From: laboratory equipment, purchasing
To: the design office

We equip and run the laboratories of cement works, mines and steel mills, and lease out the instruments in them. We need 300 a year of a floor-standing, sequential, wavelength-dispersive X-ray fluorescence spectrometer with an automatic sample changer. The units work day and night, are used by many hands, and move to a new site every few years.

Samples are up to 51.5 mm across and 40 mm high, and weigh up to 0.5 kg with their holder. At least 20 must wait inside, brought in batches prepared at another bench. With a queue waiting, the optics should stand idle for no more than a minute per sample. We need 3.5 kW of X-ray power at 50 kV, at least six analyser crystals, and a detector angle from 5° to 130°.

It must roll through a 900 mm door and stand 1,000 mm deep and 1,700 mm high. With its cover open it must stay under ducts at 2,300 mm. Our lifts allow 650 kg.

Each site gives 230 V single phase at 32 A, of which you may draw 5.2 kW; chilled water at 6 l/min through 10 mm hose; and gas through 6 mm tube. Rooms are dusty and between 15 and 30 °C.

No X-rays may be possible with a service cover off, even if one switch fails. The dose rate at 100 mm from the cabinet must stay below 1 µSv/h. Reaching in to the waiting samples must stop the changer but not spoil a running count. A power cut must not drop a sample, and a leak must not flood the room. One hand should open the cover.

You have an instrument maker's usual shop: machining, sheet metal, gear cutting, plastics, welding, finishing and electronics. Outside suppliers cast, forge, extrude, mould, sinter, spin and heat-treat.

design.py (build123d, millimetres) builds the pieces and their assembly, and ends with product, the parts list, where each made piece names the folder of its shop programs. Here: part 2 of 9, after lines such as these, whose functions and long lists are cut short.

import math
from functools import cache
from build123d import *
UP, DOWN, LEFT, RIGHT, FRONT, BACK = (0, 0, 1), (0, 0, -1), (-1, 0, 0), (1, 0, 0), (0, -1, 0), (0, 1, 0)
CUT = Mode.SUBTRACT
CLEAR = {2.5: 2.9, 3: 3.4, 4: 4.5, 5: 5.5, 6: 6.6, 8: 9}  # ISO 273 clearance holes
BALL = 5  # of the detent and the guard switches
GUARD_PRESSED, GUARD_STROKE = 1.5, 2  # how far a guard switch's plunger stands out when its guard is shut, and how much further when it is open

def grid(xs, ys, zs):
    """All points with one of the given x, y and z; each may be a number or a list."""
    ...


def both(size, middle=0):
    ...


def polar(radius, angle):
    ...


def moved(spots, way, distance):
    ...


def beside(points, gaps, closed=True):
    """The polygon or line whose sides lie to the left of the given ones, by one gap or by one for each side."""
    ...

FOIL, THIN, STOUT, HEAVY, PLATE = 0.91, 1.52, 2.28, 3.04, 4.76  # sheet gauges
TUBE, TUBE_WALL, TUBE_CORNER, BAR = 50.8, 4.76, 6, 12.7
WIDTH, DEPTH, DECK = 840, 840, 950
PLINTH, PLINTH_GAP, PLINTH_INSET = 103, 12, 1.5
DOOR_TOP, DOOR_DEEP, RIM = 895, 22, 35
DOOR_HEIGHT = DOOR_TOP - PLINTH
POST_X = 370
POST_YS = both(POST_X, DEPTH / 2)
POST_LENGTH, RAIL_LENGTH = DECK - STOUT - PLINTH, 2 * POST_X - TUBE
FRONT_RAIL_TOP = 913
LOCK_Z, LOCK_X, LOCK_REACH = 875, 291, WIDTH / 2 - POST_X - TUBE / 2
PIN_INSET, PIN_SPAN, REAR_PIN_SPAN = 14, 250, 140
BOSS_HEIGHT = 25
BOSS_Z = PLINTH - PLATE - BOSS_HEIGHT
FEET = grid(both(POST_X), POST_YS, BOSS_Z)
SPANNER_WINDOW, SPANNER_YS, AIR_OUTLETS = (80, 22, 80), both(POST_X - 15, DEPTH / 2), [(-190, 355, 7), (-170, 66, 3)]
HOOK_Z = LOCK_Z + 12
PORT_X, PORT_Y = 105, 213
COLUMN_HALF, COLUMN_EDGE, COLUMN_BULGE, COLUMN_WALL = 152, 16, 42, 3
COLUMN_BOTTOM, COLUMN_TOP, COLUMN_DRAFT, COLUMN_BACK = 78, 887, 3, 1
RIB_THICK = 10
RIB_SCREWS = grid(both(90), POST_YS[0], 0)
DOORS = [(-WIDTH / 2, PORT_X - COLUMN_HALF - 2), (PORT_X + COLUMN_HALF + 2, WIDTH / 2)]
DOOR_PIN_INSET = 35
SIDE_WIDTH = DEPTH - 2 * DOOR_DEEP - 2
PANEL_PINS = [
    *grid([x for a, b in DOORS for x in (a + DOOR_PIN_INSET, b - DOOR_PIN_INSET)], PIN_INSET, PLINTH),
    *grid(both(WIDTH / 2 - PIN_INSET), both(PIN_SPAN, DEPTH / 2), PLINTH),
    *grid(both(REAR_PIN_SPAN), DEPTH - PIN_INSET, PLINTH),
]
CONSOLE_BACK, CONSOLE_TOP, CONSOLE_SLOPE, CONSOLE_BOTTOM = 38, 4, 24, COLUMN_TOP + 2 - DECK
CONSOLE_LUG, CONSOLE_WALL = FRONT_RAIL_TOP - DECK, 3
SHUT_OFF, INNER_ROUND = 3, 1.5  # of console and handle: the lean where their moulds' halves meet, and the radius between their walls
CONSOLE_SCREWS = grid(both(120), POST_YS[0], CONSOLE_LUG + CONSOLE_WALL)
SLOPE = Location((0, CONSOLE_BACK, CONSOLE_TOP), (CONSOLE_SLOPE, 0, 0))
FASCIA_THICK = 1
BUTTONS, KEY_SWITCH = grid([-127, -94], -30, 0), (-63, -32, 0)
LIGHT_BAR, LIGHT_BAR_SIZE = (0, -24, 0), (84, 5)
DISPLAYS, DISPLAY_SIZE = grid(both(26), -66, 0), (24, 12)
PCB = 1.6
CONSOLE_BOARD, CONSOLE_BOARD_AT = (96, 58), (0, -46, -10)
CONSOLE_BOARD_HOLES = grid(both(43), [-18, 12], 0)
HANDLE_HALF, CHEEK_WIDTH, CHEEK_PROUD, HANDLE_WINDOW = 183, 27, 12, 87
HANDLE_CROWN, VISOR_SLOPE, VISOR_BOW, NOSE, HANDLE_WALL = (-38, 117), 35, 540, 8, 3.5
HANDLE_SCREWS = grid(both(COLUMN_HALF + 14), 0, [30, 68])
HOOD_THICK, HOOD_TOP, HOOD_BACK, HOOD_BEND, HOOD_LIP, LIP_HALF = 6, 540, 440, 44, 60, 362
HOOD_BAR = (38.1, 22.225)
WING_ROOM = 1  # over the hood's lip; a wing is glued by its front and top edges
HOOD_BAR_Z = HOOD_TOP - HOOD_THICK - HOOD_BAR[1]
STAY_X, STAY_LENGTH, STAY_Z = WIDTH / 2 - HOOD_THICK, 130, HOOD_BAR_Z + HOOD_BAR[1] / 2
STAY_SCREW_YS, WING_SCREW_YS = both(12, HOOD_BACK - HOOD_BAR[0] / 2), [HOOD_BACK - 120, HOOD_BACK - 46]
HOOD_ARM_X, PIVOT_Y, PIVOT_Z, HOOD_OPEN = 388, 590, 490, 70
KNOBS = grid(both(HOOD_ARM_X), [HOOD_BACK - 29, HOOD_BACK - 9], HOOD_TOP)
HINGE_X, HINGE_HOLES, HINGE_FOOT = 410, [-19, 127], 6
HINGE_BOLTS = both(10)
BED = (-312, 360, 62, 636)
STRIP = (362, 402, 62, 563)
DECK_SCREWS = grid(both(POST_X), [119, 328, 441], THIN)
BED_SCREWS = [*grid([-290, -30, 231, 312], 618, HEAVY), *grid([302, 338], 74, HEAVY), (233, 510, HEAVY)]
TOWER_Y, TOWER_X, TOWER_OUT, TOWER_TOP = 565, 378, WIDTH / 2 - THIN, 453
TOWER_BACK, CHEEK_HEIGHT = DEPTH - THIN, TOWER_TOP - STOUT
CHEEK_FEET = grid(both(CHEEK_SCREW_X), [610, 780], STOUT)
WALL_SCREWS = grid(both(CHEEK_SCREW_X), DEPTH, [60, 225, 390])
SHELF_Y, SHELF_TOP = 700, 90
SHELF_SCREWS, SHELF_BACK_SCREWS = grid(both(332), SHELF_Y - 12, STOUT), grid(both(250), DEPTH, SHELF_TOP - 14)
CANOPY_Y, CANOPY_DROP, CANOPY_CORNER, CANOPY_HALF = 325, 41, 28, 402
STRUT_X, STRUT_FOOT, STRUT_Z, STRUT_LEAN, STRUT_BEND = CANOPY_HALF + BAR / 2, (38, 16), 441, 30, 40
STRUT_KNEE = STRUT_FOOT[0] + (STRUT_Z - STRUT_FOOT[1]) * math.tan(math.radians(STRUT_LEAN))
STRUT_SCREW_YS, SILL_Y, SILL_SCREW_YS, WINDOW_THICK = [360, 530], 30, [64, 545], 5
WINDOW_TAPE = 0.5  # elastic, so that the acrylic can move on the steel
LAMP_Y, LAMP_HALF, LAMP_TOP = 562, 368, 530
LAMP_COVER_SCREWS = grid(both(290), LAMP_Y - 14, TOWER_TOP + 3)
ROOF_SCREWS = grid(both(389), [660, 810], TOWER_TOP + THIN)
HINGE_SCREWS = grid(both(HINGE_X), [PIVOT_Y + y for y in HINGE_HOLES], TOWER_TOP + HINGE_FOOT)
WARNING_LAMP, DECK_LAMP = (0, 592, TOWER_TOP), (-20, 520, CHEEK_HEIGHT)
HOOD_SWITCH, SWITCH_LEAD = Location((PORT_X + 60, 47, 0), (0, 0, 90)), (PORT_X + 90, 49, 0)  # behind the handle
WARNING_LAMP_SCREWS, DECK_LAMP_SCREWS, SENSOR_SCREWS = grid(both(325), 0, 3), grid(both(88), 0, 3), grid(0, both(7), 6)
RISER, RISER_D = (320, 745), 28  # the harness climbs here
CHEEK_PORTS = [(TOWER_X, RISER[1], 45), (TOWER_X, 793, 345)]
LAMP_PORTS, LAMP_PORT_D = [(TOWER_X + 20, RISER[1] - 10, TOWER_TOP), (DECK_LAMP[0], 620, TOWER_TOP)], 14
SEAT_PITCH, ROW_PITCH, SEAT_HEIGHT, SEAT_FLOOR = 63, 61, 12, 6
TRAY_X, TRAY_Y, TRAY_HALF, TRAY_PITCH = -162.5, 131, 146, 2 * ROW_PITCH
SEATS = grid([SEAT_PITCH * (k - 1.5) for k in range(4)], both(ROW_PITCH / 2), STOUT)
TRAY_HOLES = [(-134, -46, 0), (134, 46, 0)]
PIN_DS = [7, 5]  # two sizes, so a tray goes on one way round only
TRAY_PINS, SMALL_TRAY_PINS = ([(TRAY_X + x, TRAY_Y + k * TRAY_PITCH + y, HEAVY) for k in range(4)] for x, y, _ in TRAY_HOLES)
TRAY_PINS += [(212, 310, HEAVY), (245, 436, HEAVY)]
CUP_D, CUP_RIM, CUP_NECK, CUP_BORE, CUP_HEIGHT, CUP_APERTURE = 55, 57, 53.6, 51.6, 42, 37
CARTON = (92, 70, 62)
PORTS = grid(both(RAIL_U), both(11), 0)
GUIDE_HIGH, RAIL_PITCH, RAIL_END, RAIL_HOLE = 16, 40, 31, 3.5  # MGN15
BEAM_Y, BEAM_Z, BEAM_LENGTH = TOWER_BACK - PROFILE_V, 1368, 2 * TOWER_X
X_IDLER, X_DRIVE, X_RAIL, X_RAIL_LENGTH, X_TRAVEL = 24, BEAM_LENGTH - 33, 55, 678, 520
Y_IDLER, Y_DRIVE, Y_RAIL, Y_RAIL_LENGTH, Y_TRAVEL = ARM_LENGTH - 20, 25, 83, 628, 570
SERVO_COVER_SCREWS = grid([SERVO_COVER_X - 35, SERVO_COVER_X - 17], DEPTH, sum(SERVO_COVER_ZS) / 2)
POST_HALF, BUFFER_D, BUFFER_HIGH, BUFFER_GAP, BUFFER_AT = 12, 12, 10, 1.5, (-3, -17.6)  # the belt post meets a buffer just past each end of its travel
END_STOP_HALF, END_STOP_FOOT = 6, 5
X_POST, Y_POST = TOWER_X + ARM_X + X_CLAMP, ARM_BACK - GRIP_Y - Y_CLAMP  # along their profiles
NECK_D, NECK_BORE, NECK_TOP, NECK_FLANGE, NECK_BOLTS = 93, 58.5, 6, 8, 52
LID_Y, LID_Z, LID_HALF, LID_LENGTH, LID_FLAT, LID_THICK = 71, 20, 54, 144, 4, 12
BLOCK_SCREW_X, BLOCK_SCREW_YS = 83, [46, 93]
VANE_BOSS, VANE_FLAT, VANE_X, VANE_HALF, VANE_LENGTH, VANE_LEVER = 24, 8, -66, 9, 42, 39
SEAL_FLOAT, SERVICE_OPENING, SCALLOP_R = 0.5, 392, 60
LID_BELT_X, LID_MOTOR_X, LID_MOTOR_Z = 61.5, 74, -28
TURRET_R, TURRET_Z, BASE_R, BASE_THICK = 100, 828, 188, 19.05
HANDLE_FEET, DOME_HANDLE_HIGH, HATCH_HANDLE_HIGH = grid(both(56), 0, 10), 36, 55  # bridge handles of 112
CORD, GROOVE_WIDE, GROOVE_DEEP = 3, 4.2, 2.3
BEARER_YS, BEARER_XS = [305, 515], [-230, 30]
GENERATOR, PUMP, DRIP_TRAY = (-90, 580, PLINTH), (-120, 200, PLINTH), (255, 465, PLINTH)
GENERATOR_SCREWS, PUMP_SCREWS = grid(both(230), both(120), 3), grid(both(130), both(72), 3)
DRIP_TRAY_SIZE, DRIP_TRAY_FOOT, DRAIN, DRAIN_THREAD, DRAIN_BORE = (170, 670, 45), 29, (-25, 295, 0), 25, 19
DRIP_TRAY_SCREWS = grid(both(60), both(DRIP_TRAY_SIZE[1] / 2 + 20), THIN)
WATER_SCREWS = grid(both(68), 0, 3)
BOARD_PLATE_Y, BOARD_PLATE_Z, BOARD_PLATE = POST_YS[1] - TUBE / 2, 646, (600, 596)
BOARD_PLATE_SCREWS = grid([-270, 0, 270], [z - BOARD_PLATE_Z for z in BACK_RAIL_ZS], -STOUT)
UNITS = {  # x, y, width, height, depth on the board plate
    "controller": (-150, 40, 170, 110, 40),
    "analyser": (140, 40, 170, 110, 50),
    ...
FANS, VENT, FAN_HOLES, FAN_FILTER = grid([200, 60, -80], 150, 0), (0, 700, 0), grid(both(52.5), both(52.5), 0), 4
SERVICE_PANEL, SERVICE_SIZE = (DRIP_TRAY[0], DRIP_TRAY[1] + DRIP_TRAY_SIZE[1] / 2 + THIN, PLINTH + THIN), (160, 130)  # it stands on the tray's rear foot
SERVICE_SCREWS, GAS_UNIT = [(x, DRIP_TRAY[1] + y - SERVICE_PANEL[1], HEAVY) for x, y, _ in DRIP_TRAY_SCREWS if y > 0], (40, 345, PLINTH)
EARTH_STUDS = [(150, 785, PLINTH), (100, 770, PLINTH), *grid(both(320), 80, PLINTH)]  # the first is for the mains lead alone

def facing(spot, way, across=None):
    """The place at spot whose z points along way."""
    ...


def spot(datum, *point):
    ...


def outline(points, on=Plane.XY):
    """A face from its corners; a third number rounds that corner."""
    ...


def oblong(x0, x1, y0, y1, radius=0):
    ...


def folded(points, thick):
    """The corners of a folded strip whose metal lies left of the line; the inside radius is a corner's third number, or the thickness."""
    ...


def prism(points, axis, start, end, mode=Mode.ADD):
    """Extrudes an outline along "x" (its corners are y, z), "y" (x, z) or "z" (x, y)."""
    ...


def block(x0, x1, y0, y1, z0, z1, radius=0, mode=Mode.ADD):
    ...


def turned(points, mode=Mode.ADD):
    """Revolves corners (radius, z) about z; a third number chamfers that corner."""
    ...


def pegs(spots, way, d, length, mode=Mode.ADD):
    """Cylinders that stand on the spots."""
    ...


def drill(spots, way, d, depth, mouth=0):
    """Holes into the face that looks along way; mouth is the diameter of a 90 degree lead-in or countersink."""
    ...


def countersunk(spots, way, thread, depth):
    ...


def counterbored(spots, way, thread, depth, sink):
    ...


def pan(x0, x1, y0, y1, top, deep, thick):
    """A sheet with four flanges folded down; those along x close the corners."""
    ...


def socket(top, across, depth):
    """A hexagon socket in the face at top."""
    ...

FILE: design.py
@cache
def make_set_screw(d, length):
    with BuildPart() as screw:
        turned([(0, -length), (d / 2, -length, 0.12 * d), (d / 2, 0), (0, 0)])
        socket(0, d / 2, 0.5 * d)
    return screw.part


@cache
def make_bush(bore, outside, length):
    """Plain bushes, lip seals, sleeves, stand-offs and encoder rings."""
    with BuildPart() as bush:  # a seal's lip and spring are left out
        turned([(bore / 2, 0), (outside / 2, 0), (outside / 2, length), (bore / 2, length)])
    return bush.part


@cache
def make_inner_ring(bore, outside, wide):
    return make_bush(bore, bore + 0.32 * (outside - bore), wide)


@cache
def make_outer_ring(bore, outside, wide):
    """The outer ring with its balls and shields."""
    inner, lip = (bore + 0.32 * (outside - bore)) / 2 + 0.05, (outside - 0.3 * (outside - bore)) / 2
    with BuildPart() as outer:
        turned([(inner, 0.3), (lip, 0.3), (lip, 0), (outside / 2, 0), (outside / 2, wide), (lip, wide), (lip, wide - 0.3), (inner, wide - 0.3)])
    return outer.part


@cache
def make_o_ring(bore, cord):
    with BuildPart() as seal:
        Torus((bore + cord) / 2, cord / 2)
    return seal.part


@cache
def make_dowel(d, length):
    with BuildPart() as pin:
        turned([(0, 0), (d / 2, 0, d / 10), (d / 2, length, d / 10), (0, length)])
    return pin.part


@cache
def make_ball():
    with BuildPart() as ball:
        Sphere(BALL / 2)
    return ball.part


def sunk_ball(wide):
    """How far the ball's centre stands off a face, in a hole or notch of this width."""
    return math.sqrt(BALL**2 - wide**2) / 2


@cache
def make_guard_switch(nose, threaded):
    """Its contacts are closed only while its plunger is pressed; the thread points to -z."""
    with BuildPart() as switch:
        turned([(0, -nose), (3.25, -nose), (3.25, -threaded), (4, -threaded), (4, 0), (5, 0), (5, 24, 0.5), (0, 24)])
        prism([polar(4.6, a) for a in range(0, 360, 60)], "z", 24, 30)
        drill([(0, 0, -nose)], DOWN, BALL + 0.04, 10)
    return switch.part


@cache
def make_guard_plunger():
    """About its ball end, which points to -z."""
    with BuildPart() as plunger:
        with Locations((0, 0, BALL / 2)):
            Sphere(BALL / 2)
        pegs([(0, 0, BALL / 2)], UP, BALL, 7.5)
    return plunger.part


@cache
def make_cover_switch(reach):
    """A guard switch that is pressed by a service cover, so far from its shoulder."""
    with BuildPart() as switch:  # its plunger has no joint of its own
        add(make_guard_switch(reach - GUARD_PRESSED, 10))
        turned([(0, -reach), (BALL / 2, -reach, 1), (BALL / 2, 12 - reach), (0, 12 - reach)])
    return switch.part


@cache
def make_bridge_handle(high):
    inner, outer = both(10, HANDLE_FEET[1][0])
    with BuildPart() as handle:
        prism([(-outer, 0), (-inner, 0), (-inner, high - 10, 6), (inner, high - 10, 6), (inner, 0), (outer, 0), (outer, high, 8), (-outer, high, 8)], "y", -9, 9)
        counterbored([(x, y, high) for x, y, _ in HANDLE_FEET], UP, 5, high, high - HANDLE_FEET[0][2])
    return handle.part


def handle_holes(places):
    """Blind, so that the cover stays tight."""
    drill([spot(at, x, y, 0) for at in places for x, y, _ in HANDLE_FEET], UP, 5, 8.5)


@cache
def make_shaft_nut(d, outside, high):
    with BuildPart() as nut:  # DIN 981
        turned([(d / 2, 0), (outside / 2, 0, 1), (outside / 2, high, 1), (d / 2, high)])
        with PolarLocations(outside / 2, 4):
            Box(4, 4, 2 * high, mode=CUT)
    return nut.part


def make_cord_ring(path):
    """An O-ring as it lies along a groove that isn't round."""
    line = outline(path).outer_wire()
    with BuildPart() as seal:
        with BuildSketch(Plane(line @ 0, z_dir=line % 0)):
            Circle(CORD / 2)
        sweep(path=line)
    return seal.part




def box_tube(length):
    """Square tube along z, about its middle."""
    block(*both(TUBE / 2), *both(TUBE / 2), *both(length / 2), TUBE_CORNER)
    block(*both(TUBE / 2 - TUBE_WALL), *both(TUBE / 2 - TUBE_WALL), *both(length / 2), TUBE_CORNER - TUBE_WALL, CUT)


def placed(spots, origin):
    return [tuple(Vector(p) + Vector(origin)) for p in spots]


def make_plinth():
    edge = WIDTH / 2 - PLINTH_INSET
    with BuildPart() as plinth:
        pan(-edge, edge, PLINTH_INSET, DEPTH - PLINTH_INSET, 0, PLINTH - PLINTH_GAP, PLATE)
        drill(moved(PANEL_PINS, DOWN, PLINTH), UP, 4, PLATE)
        feet = placed(GENERATOR_SCREWS, GENERATOR) + placed(PUMP_SCREWS, PUMP) + placed(DRIP_TRAY_SCREWS, DRIP_TRAY) + placed(RIB_SCREWS, (PORT_X, 0, 0)) + placed(WATER_SCREWS, GAS_UNIT)
        drill([(x, y, 0) for x, y, _ in feet + EARTH_STUDS], UP, 5, PLATE)
        drill([(x, y, 0) for x, y, _ in FEET], UP, 14, PLATE)  # vents the posts
        drill([(x, y, 0) for x, y, _ in placed([DRAIN], DRIP_TRAY)], UP, 42, PLATE)
        wide, low, high = SPANNER_WINDOW
        for y in SPANNER_YS:
            prism(oblong(*both(wide / 2, y), low - PLINTH, high - PLINTH, 6), "x", -edge, edge, CUT)  # a spanner reaches each foot
        with BuildSketch():
            for x, y, rows in AIR_OUTLETS:
                with Locations((x, y)):
                    with GridLocations(130, 16, 2, rows):
                        SlotOverall(115, 10)
        extrude(amount=-PLATE, mode=CUT)
    return plinth.part


@cache
def make_foot_boss():
    with BuildPart() as boss:
        turned([(6, 0, 0.3), (18.5, 0, 1), (18.5, BOSS_HEIGHT, 0.5), (6, BOSS_HEIGHT, 0.3)])
    return boss.part


@cache
def make_post():
    z = LOCK_Z - PLINTH - POST_LENGTH / 2
    with BuildPart() as post:
        box_tube(POST_LENGTH)
        drill([(TUBE / 2, 0, z)], RIGHT, 6, TUBE_WALL)
        drill([(0, TUBE / 2, z)], BACK, 6, TUBE_WALL)
        drill([(TUBE / 2, 0, z + HOOK_Z - LOCK_Z)], RIGHT, 4, TUBE_WALL)
        drill([(0, TUBE / 2, z + HOOK_Z - LOCK_Z)], BACK, 4, TUBE_WALL)
    return post.part


@cache
def make_side_rail():
    with BuildPart() as rail:
        box_tube(RAIL_LENGTH)
        drill([(0, -TUBE / 2, 0)], FRONT, 5.5, TUBE_WALL)  # vent
    return rail.part


@cache
def make_deck_rail():
    with BuildPart() as rail:
        box_tube(RAIL_LENGTH)
        drill([(0, TUBE / 2, DEPTH / 2 - y) for x, y, _ in DECK_SCREWS if x > 0], BACK, 6, TUBE_WALL)
    return rail.part


def make_front_rail():
    with BuildPart() as rail:
        box_tube(RAIL_LENGTH)
        drill(grid(-TUBE / 2, LOCK_Z - FRONT_RAIL_TOP + TUBE / 2, both(LOCK_X)), LEFT, 6, TUBE_WALL)
        drill([(0, TUBE / 2, PORT_X + x) for x, _, _ in CONSOLE_SCREWS], BACK, 5, TUBE_WALL)
        drill([(0, -TUBE / 2, PORT_X + x) for x, _, _ in RIB_SCREWS], FRONT, 5, TUBE_WALL)
    return rail.part


@cache
def make_back_rail():
    with BuildPart() as rail:
        box_tube(RAIL_LENGTH)
        drill(grid(-TUBE / 2, 0, sorted({x for x, _, _ in BOARD_PLATE_SCREWS})), LEFT, 5, TUBE_WALL)
    return rail.part


@cache
def make_bearer():
    with BuildPart() as rail:
        box_tube(RAIL_LENGTH)
        drill(grid(0, TUBE / 2, BEARER_XS), BACK, 6, TUBE_WALL)
    return rail.part


@cache
def make_foot():
    with BuildPart() as foot:
        turned([(0, -BOSS_Z), (25, -BOSS_Z), (25, 6 - BOSS_Z), (10, 16 - BOSS_Z), (6, 16 - BOSS_Z), (6, 20, 1), (0, 20)])
        prism([polar(10.4, a) for a in range(0, 360, 60)], "z", -10, 0)
        prism([polar(9.8, a) for a in range(0, 360, 60)], "z", 26 - BOSS_Z, 38 - BOSS_Z)
    return foot.part


@cache
def make_castor():
    """Lifted clear of the floor by the feet."""
    with BuildPart() as castor:  # swivel and wheel have no joints of their own
        turned([(0, -12), (24, -12), (24, -3), (16, 0), (6, 0), (6, 20, 1), (0, 20)])
        prism([(-20, -12), (22, -12), (30, -52, 8), (10, -52, 8)], "y", -18, 18)
        pegs([(20, -14, -44)], BACK, 50, 28)
    return castor.part


# Panels; their faces lie at z = 0, and y is up from the plinth. Like plinth, deck, back wall and roof, they have their cut edges brushed 0.2 to 0.5 before folding


def panel(x0, x1, locks, pins):
    pan(x0, x1, 0, DOOR_HEIGHT, 0, DOOR_DEEP, THIN)
    drill(grid(locks, LOCK_Z - PLINTH, 0), UP, 10.2, THIN)
    drill(grid(pins, 0, -PIN_INSET), FRONT, 7.6, THIN)
    drill(grid([x for x in both(POST_X) if x0 < x < x1], DOOR_HEIGHT, -PIN_INSET), BACK, 6, THIN)


def make_left_door():
    x0, x1 = DOORS[0]
    with BuildPart() as door:
        panel(x0, x1, -LOCK_X, [x0 + DOOR_PIN_INSET, x1 - DOOR_PIN_INSET])
    return door.part


def make_right_door():
    x0, x1 = DOORS[1]
    with BuildPart() as door:
        panel(x0, x1, LOCK_X, [x0 + DOOR_PIN_INSET, x1 - DOOR_PIN_INSET])
    return door.part


@cache
def make_side_panel():
    with BuildPart() as side:
        panel(*both(SIDE_WIDTH / 2), both(POST_X), both(PIN_SPAN))
    return side.part


def make_rear_panel():
    with BuildPart() as rear:
        panel(*both(WIDTH / 2), both(POST_X), both(REAR_PIN_SPAN))
        block(*both(SERVICE_SIZE[0] / 2 + 8, -SERVICE_PANEL[0]), -10, SERVICE_SIZE[1] + 5, -DOOR_DEEP, 0, 6, CUT)  # open below, so that it lifts off over the supply lines
        with BuildSketch():
            with Locations(*FANS, VENT):
                with GridLocations(0, 9, 1, 12):
                    SlotOverall(90, 6)
            with Locations((UNITS["breaker"][0], BOARD_PLATE_Z + UNITS["breaker"][1] - PLINTH)):
                RectangleRounded(30, 40, 3)  # reaches the main switch
        extrude(amount=-THIN, mode=CUT)
        drill([p for fan in FANS for p in placed(FAN_HOLES, fan)], UP, CLEAR[4], THIN)
    return rear.part


@cache
def make_panel_hook():
    """Keeps an unlocked panel upright until it is lifted; about the post's face, with y up."""
    reach = LOCK_REACH - PIN_INSET
    with BuildPart() as hook:
        with BuildLine() as wire:
            FilletPolyline((0, 0, -6), (0, 0, reach), (0, DOOR_TOP + 2 - HOOK_Z, reach), radius=4)
        with BuildSketch(Plane.XY.offset(-6)):
            Circle(2)
        sweep(path=wire.line)
    return hook.part


@cache
def make_panel_lock():
    """A captive screw whose sleeve bears on the frame."""
    with BuildPart() as lock:
        turned([(0, -LOCK_REACH - 8), (3, -LOCK_REACH - 8, 0.6), (3, -LOCK_REACH), (5, -LOCK_REACH), (5, 0), (8, 0), (8, 2.5, 1.2), (0, 2.5)])
        socket(2.5, 4, 3)
    return lock.part


# Column and console


def bowed(inset, back, radius, draft=0):
    """The column's section, drawn in by inset and reaching back to y = back."""
    bow = (COLUMN_HALF**2 + (COLUMN_BULGE - COLUMN_EDGE) ** 2) / (2 * (COLUMN_BULGE - COLUMN_EDGE))
    half, lean = COLUMN_HALF - inset, math.tan(math.radians(draft))
    sides = outline([(-half + 60 * lean, COLUMN_BACK - 60), (half - 60 * lean, COLUMN_BACK - 60), (half + (back - COLUMN_BACK) * lean, back), (-half - (back - COLUMN_BACK) * lean, back)])
    face = (sides & Pos(0, bow - COLUMN_BULGE) * Face(Wire.make_circle(bow - inset))).faces()[0]
    return face.fillet_2d(radius, face.vertices().sort_by(Axis.Y)[:2]) if radius else face


def column_body(inset, back):
    """The column's outside, or the room in it; z from its lower end."""
    lean, length = math.tan(math.radians(COLUMN_DRAFT)), COLUMN_TOP - COLUMN_BOTTOM
    reach = (back - COLUMN_BACK) * lean
    with BuildPart() as body:
        extrude(Pos(0, 0, -5) * bowed(inset, back, 0, COLUMN_DRAFT), length + 10, dir=UP)
        prism([(back, inset - reach), (back, length - inset + reach), (COLUMN_BACK - 60, length - inset - 60 * lean), (COLUMN_BACK - 60, inset + 60 * lean)], "x", -200, 200, Mode.INTERSECT)
        fillet([e for e in body.edges() if e.center().Y < back - 0.01], 7 - inset)
    return body.part


def make_column():
    with BuildPart() as column:
        add(column_body(0, COLUMN_BACK))
        add(column_body(COLUMN_WALL, COLUMN_BACK + 1), mode=CUT)
    return column.part


@cache
def make_column_rib():
    with BuildPart() as rib:
        extrude(bowed(COLUMN_WALL, 0, 4, COLUMN_DRAFT), RIB_THICK, dir=UP)
        prism([(-110, -5), (110, -5), (110, POST_YS[0] + 14, 6), (-110, POST_YS[0] + 14, 6)], "z", 0, RIB_THICK)
        drill(moved(RIB_SCREWS, UP, RIB_THICK), UP, CLEAR[5], RIB_THICK)
    return rib.part


@cache
def console_body(inset, below):
    """The console's outside, or the room in it, up to so far below its slope."""
    with BuildPart() as body:
        extrude(Pos(0, 0, CONSOLE_BOTTOM) * bowed(inset, CONSOLE_BACK - inset, 8 - inset), 80, dir=UP, taper=1)
        split(bisect_by=Plane(SLOPE).offset(-below), keep=Keep.BOTTOM)
    return body.part


@cache
def console_room():
    """The hollow under the slope."""
    with BuildPart() as room:
        add(console_body(CONSOLE_WALL, CONSOLE_WALL + FASCIA_THICK))
        corners = room.edges().filter_by(lambda e: e.center().Z > CONSOLE_BOTTOM + 1)
        fillet(corners.filter_by(lambda e: e.bounding_box().min.Z > CONSOLE_BOTTOM + 1 or e.center().Y > DOOR_DEEP), INNER_ROUND)
    return room.part


def fascia_face(inset):
    """The console's sloping top, drawn in by inset; in the slope's own plane."""
    return (SLOPE.inverse() * console_body(inset, 0)).faces().sort_by(Axis.Z)[-1]


def console_ports():
    """What the mould's core opens: the step that clears the frame, the way for the leads, and windows for the indicators."""
    with BuildPart() as ports:
        prism([(DOOR_DEEP - 1, CONSOLE_BOTTOM), (DOOR_DEEP, CONSOLE_LUG), (120, CONSOLE_LUG), (120, CONSOLE_BOTTOM)], "x", *both(WIDTH / 4))
        extrude(Pos(0, 0, CONSOLE_LUG) * outline(oblong(*both(102), DOOR_DEEP + 6, CONSOLE_BACK + 8)), 29, dir=UP, taper=SHUT_OFF)
        for centre, (wide, high) in [(LIGHT_BAR, LIGHT_BAR_SIZE)] + [(p, DISPLAY_SIZE) for p in DISPLAYS]:
            foot = (SLOPE * Pos(centre) * Pos(0, 0, -2.5)).position - Vector(0, 0, 10)
            extrude(Pos(foot) * outline(oblong(*both(wide / 2 + 1.5), *both(high / 2 + 2.5), 1.5)), 20, dir=UP, taper=SHUT_OFF)
    return ports.part


BOARD_POSTS = placed(CONSOLE_BOARD_HOLES, (*CONSOLE_BOARD_AT[:2], -FASCIA_THICK))


def console_moulding():
    with BuildPart() as console:
        add(console_body(0, 0))
        add(console_room(), mode=CUT)
        add(console_ports(), mode=CUT)
        for x, y, z in CONSOLE_SCREWS:
            block(*both(14, x), CONSOLE_BACK - 2, y + 12, CONSOLE_LUG, z)
        fillet(console.edges().filter_by(Axis.X).filter_by(lambda e: abs(e.center().Z - z) < 0.01 and e.center().Y < CONSOLE_BACK), INNER_ROUND)
        drill(CONSOLE_SCREWS, UP, CLEAR[5], CONSOLE_WALL)
        extrude(SLOPE * fascia_face(3), FASCIA_THICK / math.cos(math.radians(CONSOLE_SLOPE)), dir=DOWN, mode=CUT)
    return console.part


def make_console():
    normal = Plane(SLOPE).z_dir
    with BuildPart() as console:
        add(console_moulding())
        drill([spot(SLOPE, x, y, -FASCIA_THICK) for x, y, _ in BUTTONS + [KEY_SWITCH]], normal, 16.5, CONSOLE_WALL)
        countersunk([spot(SLOPE, *p) for p in BOARD_POSTS], normal, 3, CONSOLE_WALL)
    return console.part


def make_fascia():
    with BuildPart() as fascia:
        extrude(fascia_face(3.7), FASCIA_THICK, dir=DOWN)
        drill(BUTTONS + [KEY_SWITCH], UP, 16.4, FASCIA_THICK)
        with BuildSketch():
            with Locations(LIGHT_BAR):
                Rectangle(*(v + 0.4 for v in LIGHT_BAR_SIZE))
            with Locations(*DISPLAYS):
                Rectangle(*(v + 0.4 for v in DISPLAY_SIZE))
        extrude(amount=-FASCIA_THICK, mode=CUT)
    return fascia.part


@cache
def make_button(guard=0):
    """The stop button's bezel reaches forward, and has a ridge behind its cap."""
    with BuildPart() as button:
        block(*both(9), -9 - guard, 9, 0, 3, 1.5)
        block(*both(7), -7 - guard, 7 - guard, 3, 5, 1)
        if guard:
            block(*both(7), 9 - guard, 7, 3, 6, 1)
        pegs([(0, 0, 0)], DOWN, 16, 22)
    return button.part


def make_key_switch():
    """With its key in it, and the spare hanging from the ring."""
    with BuildPart() as switch:
        turned([(0, -22), (8, -22), (8, 0), (10, 0), (10, 3, 1), (0, 3)])
        prism([(-4, 2), (4, 2), (4, 8), (10, 10, 3), (10, 26, 6), (-10, 26, 6), (-10, 10, 3), (-4, 8)], "y", -1, 1)
        block(*both(1), -14, 0, 19, 21)
        pegs([(0, -22, 19)], UP, 20, 2)
        prism([(-3, -30), (-3, -52), (0, -55), (3, -52), (3, -30)], "z", 19, 21)
    return switch.part


@cache
def make_indicator(wide, high):
    """A display or light bar that stands on the console board."""
    with BuildPart() as indicator:
        block(*both(wide / 2), *both(high / 2), CONSOLE_BOARD_AT[2], 0)
    return indicator.part


def make_console_board():
    with BuildPart() as board:
        block(*both(CONSOLE_BOARD[0] / 2), *both(CONSOLE_BOARD[1] / 2), 0, PCB, 2)
        drill(moved(CONSOLE_BOARD_HOLES, UP, PCB), UP, 3.2, PCB)
    return board.part


# Deck


def make_deck():
    with BuildPart() as deck:
        pan(*both(WIDTH / 2), 0, DEPTH, 0, RIM, STOUT)
        block(*both(COLUMN_HALF + 1, PORT_X), -10, CONSOLE_BACK + 1, -RIM, 0, 2, CUT)
        drill([(PORT_X, PORT_Y + TURRET_R, 0)], UP, SERVICE_OPENING, STOUT)  # under the bed
        drill(moved(DECK_SCREWS, DOWN, THIN), UP, CLEAR[6], STOUT)
        drill([(x, y, 0) for x, y, _ in BED_SCREWS + SHELF_SCREWS + grid(both(STRUT_X), SILL_SCREW_YS, 0)], UP, 4, STOUT)
        drill(moved(CHEEK_FEET, DOWN, STOUT), UP, 6.6, STOUT)  # for weld nuts
        drill([(x, y, 0) for x, y, _ in TRAY_PINS + SMALL_TRAY_PINS if math.hypot(x - PORT_X, y - PORT_Y - TURRET_R) > SERVICE_OPENING / 2], UP, CLEAR[5], STOUT)
        drill([(*RISER, 0)], UP, RISER_D, STOUT)
        drill([spot(HOOD_SWITCH, x, y, 0) for x, y, _ in SENSOR_SCREWS], UP, 3, STOUT)
        drill([SWITCH_LEAD], UP, 8, STOUT)
    return deck.part


def make_bed():
    with BuildPart() as bed:
        block(*BED, 0, HEAVY, 4)
        drill([(PORT_X, PORT_Y, HEAVY)], UP, NECK_D + 2, HEAVY)
        block(*both(7, PORT_X + LID_BELT_X), *both(13, PORT_Y + LID_Y), 0, HEAVY, 2, CUT)
        drill(grid(both(BLOCK_SCREW_X, PORT_X), [PORT_Y + y for y in BLOCK_SCREW_YS], HEAVY), UP, CLEAR[4], HEAVY)
        block(*both(VANE_HALF + 1, PORT_X + VANE_X), PORT_Y + LID_Y - VANE_LENGTH, PORT_Y + LID_Y + 13, 0, HEAVY, 2, CUT)  # the lid's vane swings through
        drill(BED_SCREWS, UP, CLEAR[4], HEAVY)
        drill(TRAY_PINS + SMALL_TRAY_PINS, UP, 4, HEAVY)
    return bed.part


@cache
def make_deck_strip():
    with BuildPart() as strip:
        block(*STRIP, 0, THIN, 2)
        drill([p for p in DECK_SCREWS if p[0] > 0], UP, CLEAR[6], THIN)
    return strip.part


@cache
def make_tray_pin(d):
    with BuildPart() as pin:
        turned([(0, -5), (2, -5, 0.4), (2, 0), (d / 2, 0), (d / 2, 7, 0.8), (0, 7)])
        socket(7, 2.5, 3)
    return pin.part


@cache
def make_tray():
    reach, top = TRAY_HALF + 14, 46
    with BuildPart() as tray:
        block(*both(TRAY_HALF - 8), *both(ROW_PITCH - 0.5), 0, STOUT, 3)
        prism(folded([(-reach, top - STOUT), (-TRAY_HALF, top - STOUT), (-TRAY_HALF, 0), (TRAY_HALF, 0), (TRAY_HALF, top - STOUT), (reach, top - STOUT)], STOUT), "y", -9, 9)
        for side in (-1, 1):
            block(*sorted((side * 120, side * (TRAY_HALF - 5))), *sorted((side * 34, side * (ROW_PITCH - 0.5))), 0, STOUT, 3)
        drill(SEATS, UP, 10, STOUT)
        for hole, d in zip(TRAY_HOLES, PIN_DS):
            drill([hole], DOWN, d + 0.3, STOUT)
    return tray.part


@cache
def make_seat():
    with BuildPart() as seat:
        turned([(0, -2), (4.98, -2, 0.3), (4.98, 0), (30, 0, 0.5), (30, SEAT_HEIGHT, 0.3), (CUP_D / 2 + 0.3, SEAT_HEIGHT, 1), (CUP_D / 2 + 0.3, SEAT_FLOOR), (0, SEAT_FLOOR)])
    return seat.part


@cache
def make_cup():
    body, rim, neck, bore = CUP_D / 2, CUP_RIM / 2, CUP_NECK / 2, CUP_BORE / 2
    with BuildPart() as cup:
        turned([(CUP_APERTURE / 2, 0), (body, 0, 0.5), (body, 25), (rim, 25), (rim, 28), (neck, 28), (neck, CUP_HEIGHT - 4), (rim, CUP_HEIGHT - 4), (rim, CUP_HEIGHT, 0.5), (bore, CUP_HEIGHT, 0.5), (bore, 1), (CUP_APERTURE / 2, 1)])
        drill([(0, -body, 14)], FRONT, 8, 4)  # vent
    return cup.part


@cache
def make_carton():
    with BuildPart() as carton:
        block(*both(CARTON[0] / 2), *both(CARTON[1] / 2), 0, CARTON[2], 1)
        block(*both(CARTON[0] / 2 - 4), -CARTON[1] / 2 + 1, -CARTON[1] / 2 + 2, CARTON[2] - 2, CARTON[2], mode=CUT)  # the flap's seam
    return carton.part


# Tower


def cheek(side):
    """The inner wall of the tower on the side +1 or -1, with its flanges outward."""
    with BuildPart() as flat:
        pan(TOWER_Y, TOWER_BACK, 0, CHEEK_HEIGHT, 0, TOWER_OUT - TOWER_X, STOUT)
    with BuildPart() as wall:
        add(Plane((TOWER_X, 0, 0), BACK, RIGHT).location * mirror(flat.part, Plane.XY, mode=Mode.PRIVATE))
        block(TOWER_OUT - 2, TOWER_OUT, TOWER_BACK - STOUT, TOWER_BACK, 0, CHEEK_HEIGHT, mode=CUT)  # clears the back wall's bend
        drill([p for p in CHEEK_FEET if p[0] > 0], UP, CLEAR[5], STOUT)
        drill([(x, TOWER_BACK, z) for x, _, z in WALL_SCREWS if x > 0], BACK, 4, STOUT)
        drill([(x, y, CHEEK_HEIGHT) for x, y, _ in ROOF_SCREWS + HINGE_SCREWS if x > 0 and y > TOWER_Y + 2 * STOUT], UP, 4, STOUT)
        drill([(TOWER_X, BEAM_Y + v, BEAM_Z - DECK + u) for u, v, _ in PORTS], LEFT, CLEAR[4], STOUT)
        if side > 0:
            drill(CHEEK_PORTS, LEFT, RISER_D, STOUT)
            drill(moved(LAMP_PORTS[:1], DOWN, STOUT), UP, LAMP_PORT_D + 4, STOUT)
    return wall.part if side > 0 else mirror(wall.part, Plane.YZ)


def make_left_cheek():
    return cheek(-1)


def make_right_cheek():
    return cheek(1)


def make_back_wall():
    """It wraps round both cheeks."""
    with BuildPart() as wall:
        prism(folded([(WIDTH / 2, TOWER_Y), (WIDTH / 2, DEPTH), (-WIDTH / 2, DEPTH), (-WIDTH / 2, TOWER_Y)], THIN), "z", 0, TOWER_TOP)
        block(*both(LAMP_HALF), TOWER_BACK, DEPTH, TOWER_TOP, LAMP_TOP)
        drill(WALL_SCREWS + SHELF_BACK_SCREWS + SERVO_COVER_SCREWS, BACK, CLEAR[4], THIN)
    return wall.part


def make_shelf():
    with BuildPart() as shelf:
        prism(folded([(TOWER_BACK, SHELF_TOP - 24), (TOWER_BACK, SHELF_TOP), (SHELF_Y, SHELF_TOP), (SHELF_Y, STOUT), (SHELF_Y - 22, STOUT)], STOUT), "x", *both(TOWER_X - 0.5))
        drill(SHELF_SCREWS, UP, CLEAR[4], STOUT)
        drill(moved(SHELF_BACK_SCREWS, FRONT, THIN), BACK, 4, STOUT)
    return shelf.part


def make_canopy():
    bend, low = 2 * STOUT, TOWER_TOP - CANOPY_DROP
    with BuildPart() as canopy:
        prism(folded([(TOWER_BACK, TOWER_TOP), (CANOPY_Y, TOWER_TOP), (CANOPY_Y, low)], STOUT), "x", *both(CANOPY_HALF - bend))
        prism(folded([(CANOPY_HALF, TOWER_TOP - 20), (CANOPY_HALF, TOWER_TOP), (-CANOPY_HALF, TOWER_TOP), (-CANOPY_HALF, TOWER_TOP - 20)], STOUT), "y", CANOPY_Y + bend, TOWER_Y - 4)
        block(*both(TOWER_OUT), TOWER_Y, TOWER_BACK, CHEEK_HEIGHT, TOWER_TOP, 2.5)
        for side in (-1, 1):
            prism([(side * CANOPY_HALF, low), (side * CANOPY_HALF, low + CANOPY_CORNER), (side * (CANOPY_HALF - CANOPY_CORNER), low)], "y", CANOPY_Y, CANOPY_Y + STOUT, CUT)
            drill(grid(side * CANOPY_HALF, STRUT_SCREW_YS, STRUT_Z), (side, 0, 0), CLEAR[4], STOUT)
        drill([(x, y, TOWER_TOP) for x, y, _ in ROOF_SCREWS + HINGE_SCREWS], UP, CLEAR[4], STOUT)
        tapped = LAMP_COVER_SCREWS + placed(WARNING_LAMP_SCREWS, WARNING_LAMP) + placed(DECK_LAMP_SCREWS, DECK_LAMP)
        drill([(x, y, TOWER_TOP) for x, y, _ in tapped], UP, 4, STOUT)
        drill(LAMP_PORTS, UP, LAMP_PORT_D, STOUT)
    return canopy.part


def make_roof():
    """Covers the warning lamp and the harness."""
    foot, under = HINGE_X - 15, TOWER_TOP + THIN
    with BuildPart() as roof:
        prism(folded([(foot, under), (LAMP_HALF, under), (LAMP_HALF, LAMP_TOP), (-LAMP_HALF, LAMP_TOP), (-LAMP_HALF, under), (-foot, under)], THIN), "y", LAMP_Y + 4, TOWER_BACK)
        block(*both(WIDTH / 2), LAMP_Y, 630, TOWER_TOP, TOWER_TOP + 5, mode=CUT)
        block(LAMP_HALF - 10, WIDTH / 2, *both(14, RISER[1] - 10), TOWER_TOP, TOWER_TOP + 24, mode=CUT)  # lets the lamp leads in
        drill(ROOF_SCREWS, UP, CLEAR[4], THIN)
    return roof.part


def make_lamp_cover():
    with BuildPart() as cover:
        prism(folded([(LAMP_Y - 24, TOWER_TOP), (LAMP_Y + 3, TOWER_TOP, 4), (LAMP_Y + 3, LAMP_TOP)], 3), "x", *both(LAMP_HALF))
        drill(LAMP_COVER_SCREWS, UP, 5.5, 3)
    return cover.part


def make_warning_lamp():
    with BuildPart() as lamp:
        block(*both(335), *both(13), 0, 3, 2)
        block(*both(310), *both(8), 3, 30)
        pegs([(-310, 0, 38)], RIGHT, 26, 620)
        drill(WARNING_LAMP_SCREWS, UP, CLEAR[4], 3)
    return lamp.part


def make_deck_lamp():
    with BuildPart() as lamp:
        block(*both(96), *both(20), 0, 3, 3)
        block(*both(80), *both(60), 0, 10, 5)
        drill(DECK_LAMP_SCREWS, UP, CLEAR[4], 3)
    return lamp.part


@cache
def make_sensor():
    with BuildPart() as sensor:
        block(*both(5), *both(12), 0, 6, 1)
        drill(SENSOR_SCREWS, UP, CLEAR[3], 6)
    return sensor.part


def make_hood_magnet():
    with BuildPart() as magnet:
        block(*both(10, HOOD_SWITCH.position.X), CONSOLE_BACK, CONSOLE_BACK + 3, 8, 16)
    return magnet.part


@cache
def make_edge_bush(d):
    """Lines a hole that cables pass."""
    with BuildPart() as bush:
        turned([(d / 2 - 1, -STOUT - 1), (d / 2, -STOUT - 1), (d / 2, 0), (d / 2 + 1.5, 0), (d / 2 + 1.5, 1), (d / 2 - 1, 1, 0.5)])
    return bush.part


def strut_line(gap):
    """A line that runs beside the strut, outward by gap: foot, knee, post."""
    return beside([STRUT_FOOT, (STRUT_KNEE, STRUT_Z), (TOWER_Y, STRUT_Z)], gap, closed=False)


@cache
def make_strut():
    foot, knee, post = strut_line(-BAR / 2)
    with BuildPart() as strut:
        prism(folded([foot, (*knee, STRUT_BEND - BAR / 2), post], BAR), "x", *both(BAR / 2))
        drill(grid(BAR / 2, STRUT_SCREW_YS, STRUT_Z), RIGHT, 4, BAR)
    return strut.part

@cache
def make_sill():
    with BuildPart() as sill:
        block(*both(BAR / 2), SILL_Y, TOWER_Y, 0, BAR)
        drill(grid(0, SILL_SCREW_YS, BAR), UP, CLEAR[4], BAR)
    return sill.part


def slant(gap, z):
    """Where the strut's sloping line, moved outward by gap, reaches the height z."""
    (y, low), _, _ = strut_line(gap)
    return y + (z - low) * math.tan(math.radians(STRUT_LEAN)), z


@cache
def make_window():
    _, knee, post = strut_line(BAR / 2)
    with BuildPart() as window:
        prism([(*slant(BAR / 2, 0), 2), (TOWER_Y - 1, 0), (TOWER_Y - 1, post[1]), (*knee, STRUT_BEND + BAR / 2)], "x", 0, WINDOW_THICK)
    return window.part


@cache
def make_window_tape():
    """Along the sill and the strut."""
    (foot, outer, top), (_, inner, under), end = strut_line(BAR / 2), strut_line(-BAR / 2), TOWER_Y - 1
    with BuildPart() as tape:
        prism([(SILL_Y, BAR), (SILL_Y, 0), (end, 0), (end, BAR), slant(-BAR / 2, BAR), (*inner, STRUT_BEND - BAR / 2), (end, under[1]), (end, top[1]), (*outer, STRUT_BEND + BAR / 2), foot], "x", 0, WINDOW_TAPE)
    return tape.part


# Hood


def make_hood():
    with BuildPart() as hood:
        prism(folded([(HOOD_BACK, HOOD_TOP), (0, HOOD_TOP, HOOD_BEND), (0, 0), (HOOD_LIP, 0)], HOOD_THICK), "x", *both(WIDTH / 2))
        for side in (-1, 1):
            prism([(side * WIDTH / 2, 2 * HOOD_THICK + 2), (side * WIDTH / 2, HOOD_LIP), (side * LIP_HALF, HOOD_LIP)], "z", 0, HOOD_THICK, CUT)
        prism(oblong(*both(COLUMN_HALF + 1, PORT_X), -10, HANDLE_WINDOW, 3), "y", 0, HOOD_LIP, CUT)
        drill(placed(HANDLE_SCREWS, (PORT_X, 0, 0)), FRONT, 5.5, HOOD_THICK)
        drill(KNOBS, UP, 6.6, HOOD_THICK)
    return hood.part


@cache
def make_wing():
    gap, low, top = BAR / 2 + 3, HOOD_THICK + WING_ROOM, HOOD_TOP - HOOD_THICK
    _, knee, post = strut_line(gap)
    with BuildPart() as wing:
        prism([(HOOD_THICK, low, HOOD_THICK), slant(gap, low), (*knee, STRUT_BEND + gap), (HOOD_BACK, post[1], 5), (HOOD_BACK, top), (HOOD_THICK, top, HOOD_BEND)], "x", 0, HOOD_THICK)
        drill(grid(0, WING_SCREW_YS, STAY_Z), LEFT, 5, HOOD_THICK)
    return wing.part


def make_hood_bar():
    with BuildPart() as bar:
        block(*both(STAY_X - PLATE), HOOD_BACK - HOOD_BAR[0], HOOD_BACK, HOOD_BAR_Z, HOOD_TOP - HOOD_THICK)
        drill(moved(KNOBS, DOWN, HOOD_THICK), UP, CLEAR[5], HOOD_BAR[1])
        for side in (-1, 1):
            drill(grid(side * (STAY_X - PLATE), STAY_SCREW_YS, STAY_Z), (side, 0, 0), 5, 13)
    return bar.part


@cache
def make_hood_stay():
    """Carries the hood by its wing, which is deep and stiff, and not by the edge of its top sheet; its outer face lies at x = 0."""
    with BuildPart() as stay:
        prism(oblong(HOOD_BACK - STAY_LENGTH, HOOD_BACK, *both(HOOD_BAR[1] / 2 - 0.1), 2), "x", -PLATE, 0)
        countersunk(grid(0, STAY_SCREW_YS, 0), RIGHT, 5, PLATE)
        drill(grid(0, WING_SCREW_YS, 0), RIGHT, 4, PLATE)
    return stay.part


@cache
def make_hood_arm():
    """About its pivot; its heel stands on the canopy when the hood is open."""
    front, top = HOOD_BACK - HOOD_BAR[0] - PIVOT_Y, HOOD_BAR_Z - PIVOT_Z
    heel = [tuple(Vector(y, TOWER_TOP - PIVOT_Z).rotate(Axis.Z, HOOD_OPEN))[:2] for y in (10, 28)]
    with BuildPart() as arm:
        prism([(front, top), (front, top - 20, 4), (0, -26, 20), *heel, (30, top, 8)], "x", *both(BAR / 2))
        drill([(0, y - PIVOT_Y, top) for x, y, _ in KNOBS if x > 0], UP, 5, 15)
        drill(grid(BAR / 2, HINGE_BOLTS, 0), RIGHT, CLEAR[5], BAR)
    return arm.part


@cache
def make_hinge_case(hand):
    """A counterbalance hinge, about its axis; its rotor looks toward -x, and its spring lies toward y on the side hand."""
    drop, holes = TOWER_TOP - PIVOT_Z, [hand * y for y in HINGE_HOLES]
    with BuildPart() as case:
        block(-6, 8, min(holes) - 5, max(holes) + 5, drop, drop + HINGE_FOOT)
        prism([(-13.5, drop), (8, drop), (8, drop + 34, 10), (-13.5, drop + 34, 10)], "y", *sorted((hand * 16, hand * 120)))
        prism([(-14, drop), (14, drop), (14, 14, 14), (-14, 14, 14)], "x", -6, 8)
        drill([(-6, 0, 0)], LEFT, 12, 10)
        drill(grid(0, holes, drop + HINGE_FOOT), UP, CLEAR[4], HINGE_FOOT)
    return case.part


@cache
def make_hinge_rotor():
    face = HOOD_ARM_X + BAR / 2 - HINGE_X
    with BuildPart() as rotor:
        pegs([(face, 0, 0)], RIGHT, 28, -6.5 - face)
        pegs([(face, 0, 0)], RIGHT, 12, 4 - face)
        drill(grid(face, HINGE_BOLTS, 0), LEFT, 5, 8.5)
    return rotor.part


@cache
def make_knob_screw():
    with BuildPart() as screw:
        turned([(0, -38), (2.5, -38, 0.5), (2.5, 0), (9, 0), (9, 5, 2), (0, 5)])
        socket(5, 3, 3)
    return screw.part


VISOR = Location((0, *HANDLE_CROWN), (-VISOR_SLOPE, 0, 0))
CURL = 85 - VISOR_SLOPE


def curl(radius, land):
    """The visor's section: from its tail round the nose, and a land further."""
    return [(-110, -radius), (*polar(radius / math.cos(math.radians(45 + CURL / 2)), CURL / 2 - 45), radius), tuple(Vector(polar(radius, CURL)) + Vector(polar(land, CURL + 90)))[:2]]


def along_visor(corners):
    """A section swept along the visor's bow."""
    return VISOR * Pos(0, VISOR_BOW) * Solid.revolve(Rot(0, 0, -115) * Pos(VISOR_BOW, 0) * outline(corners, Plane.XZ), 50, Axis.Z)


def drafted(x0, x1, z0, z1, start, end, radius=0):
    """A block that narrows by a degree from y = start to y = end."""
    return Solid.extrude_taper(outline(oblong(x0, x1, z0, z1, radius), Plane.XZ.offset(-start)), Vector(0, end - start, 0), 1)


def leaning(half, low, high, start, end):
    """The same about x = 0, with sides that lean enough for the mould to shut on them."""
    far = half - abs(end - start) * math.tan(math.radians(SHUT_OFF))
    plan = outline([(-half, start), (half, start), (far, end), (-far, end)], Plane.XY.offset(low))
    return drafted(*both(half + 1), low, high, start, end) & Solid.extrude(plan, (0, 0, high - low))


def visor_span(inset=0):
    return leaning(HANDLE_HALF - inset, 0, 160, 0, -60)


@cache
def handle_recess():
    """The room for the fingers, under the visor."""
    with BuildPart() as recess:
        add(leaning(COLUMN_HALF + 0.8 - HANDLE_WALL, -40, 140, -CHEEK_PROUD - 1, CONSOLE_BACK - HANDLE_WALL))
        split(bisect_by=Plane(VISOR).offset(-NOSE), keep=Keep.BOTTOM)
        fillet(recess.edges().filter_by(lambda e: e.center().Y > -CHEEK_PROUD and e.center().Z > 0), INNER_ROUND)
    return recess.part


def handle_tub(low):
    return leaning(COLUMN_HALF + 0.8, low, 140, -CHEEK_PROUD, CONSOLE_BACK)


@cache
def cheek_pockets():
    """They reach in to the walls of the recess."""
    with BuildPart() as pockets:
        add(drafted(*both(COLUMN_HALF + CHEEK_WIDTH - HANDLE_WALL), 4, 100, 0, HANDLE_WALL - CHEEK_PROUD, INNER_ROUND + 0.5))
        add(handle_tub(0), mode=CUT)
        fillet(pockets.edges().group_by(Axis.Y)[0], INNER_ROUND)
    return pockets.part


def make_handle():
    """A bowed visor with a rolled nose over a recess, between two cheeks."""
    wall, deep, underside = HANDLE_WALL, CHEEK_PROUD - HANDLE_WALL, Plane(VISOR).offset(1 - NOSE)
    outer = handle_tub(CONSOLE_TOP + 1)
    with BuildPart() as tub:
        add(outer)
        for side in (-1, 1):
            add(drafted(*sorted((side * (COLUMN_HALF - 6), side * (COLUMN_HALF + CHEEK_WIDTH))), 0.5, 140, 0, -CHEEK_PROUD, 2 * INNER_ROUND))
        split(bisect_by=underside, keep=Keep.BOTTOM)
        add(handle_recess(), mode=CUT)
    with BuildPart() as handle:
        tail, _, lip = curl(NOSE - wall, 4)
        half = 45 + CURL / 2
        throat = [polar((NOSE - wall) / math.cos(math.radians(half / 2)), CURL - k * half) for k in (0.5, 1.5)]
        add(along_visor(curl(NOSE, 4) + [lip, *throat, tail]))
        add(along_visor([(-15, -NOSE), *curl(NOSE, 4)[1:]]) - visor_span(wall))
        add(visor_span() + outer, mode=Mode.INTERSECT)
        add(tub.part)
        add(cheek_pockets(), mode=CUT)
        with Locations(*[facing(p, BACK) for p in HANDLE_SCREWS]):
            Cone(4.5, 4.3, deep, align=(Align.CENTER, Align.CENTER, Align.MAX))
        fillet(handle.edges(Select.LAST).filter_by(GeomType.CIRCLE).group_by(Axis.Y)[0], INNER_ROUND / 2)
        drill(HANDLE_SCREWS, BACK, 5, deep)  # for M4 inserts
    return handle.part


# X and Y axes; they share profile, guide, servo, pulleys and belt clamp


def rail_holes(length):
    return grid(0, range(RAIL_END, length - 10, RAIL_PITCH), 0)


def end_stops(post, travel):
    """Where the two stops stand along the profile."""
    reach = POST_HALF + BUFFER_GAP + BUFFER_HIGH + END_STOP_HALF
    return [post - reach, post + travel + reach]


X_STOPS, Y_STOPS = end_stops(X_POST, X_TRAVEL), end_stops(Y_POST, Y_TRAVEL)


def at_buffers(stops):
    return [facing((*BUFFER_AT, z + side * END_STOP_HALF), (0, 0, side)) for z, side in zip(stops, (1, -1))]
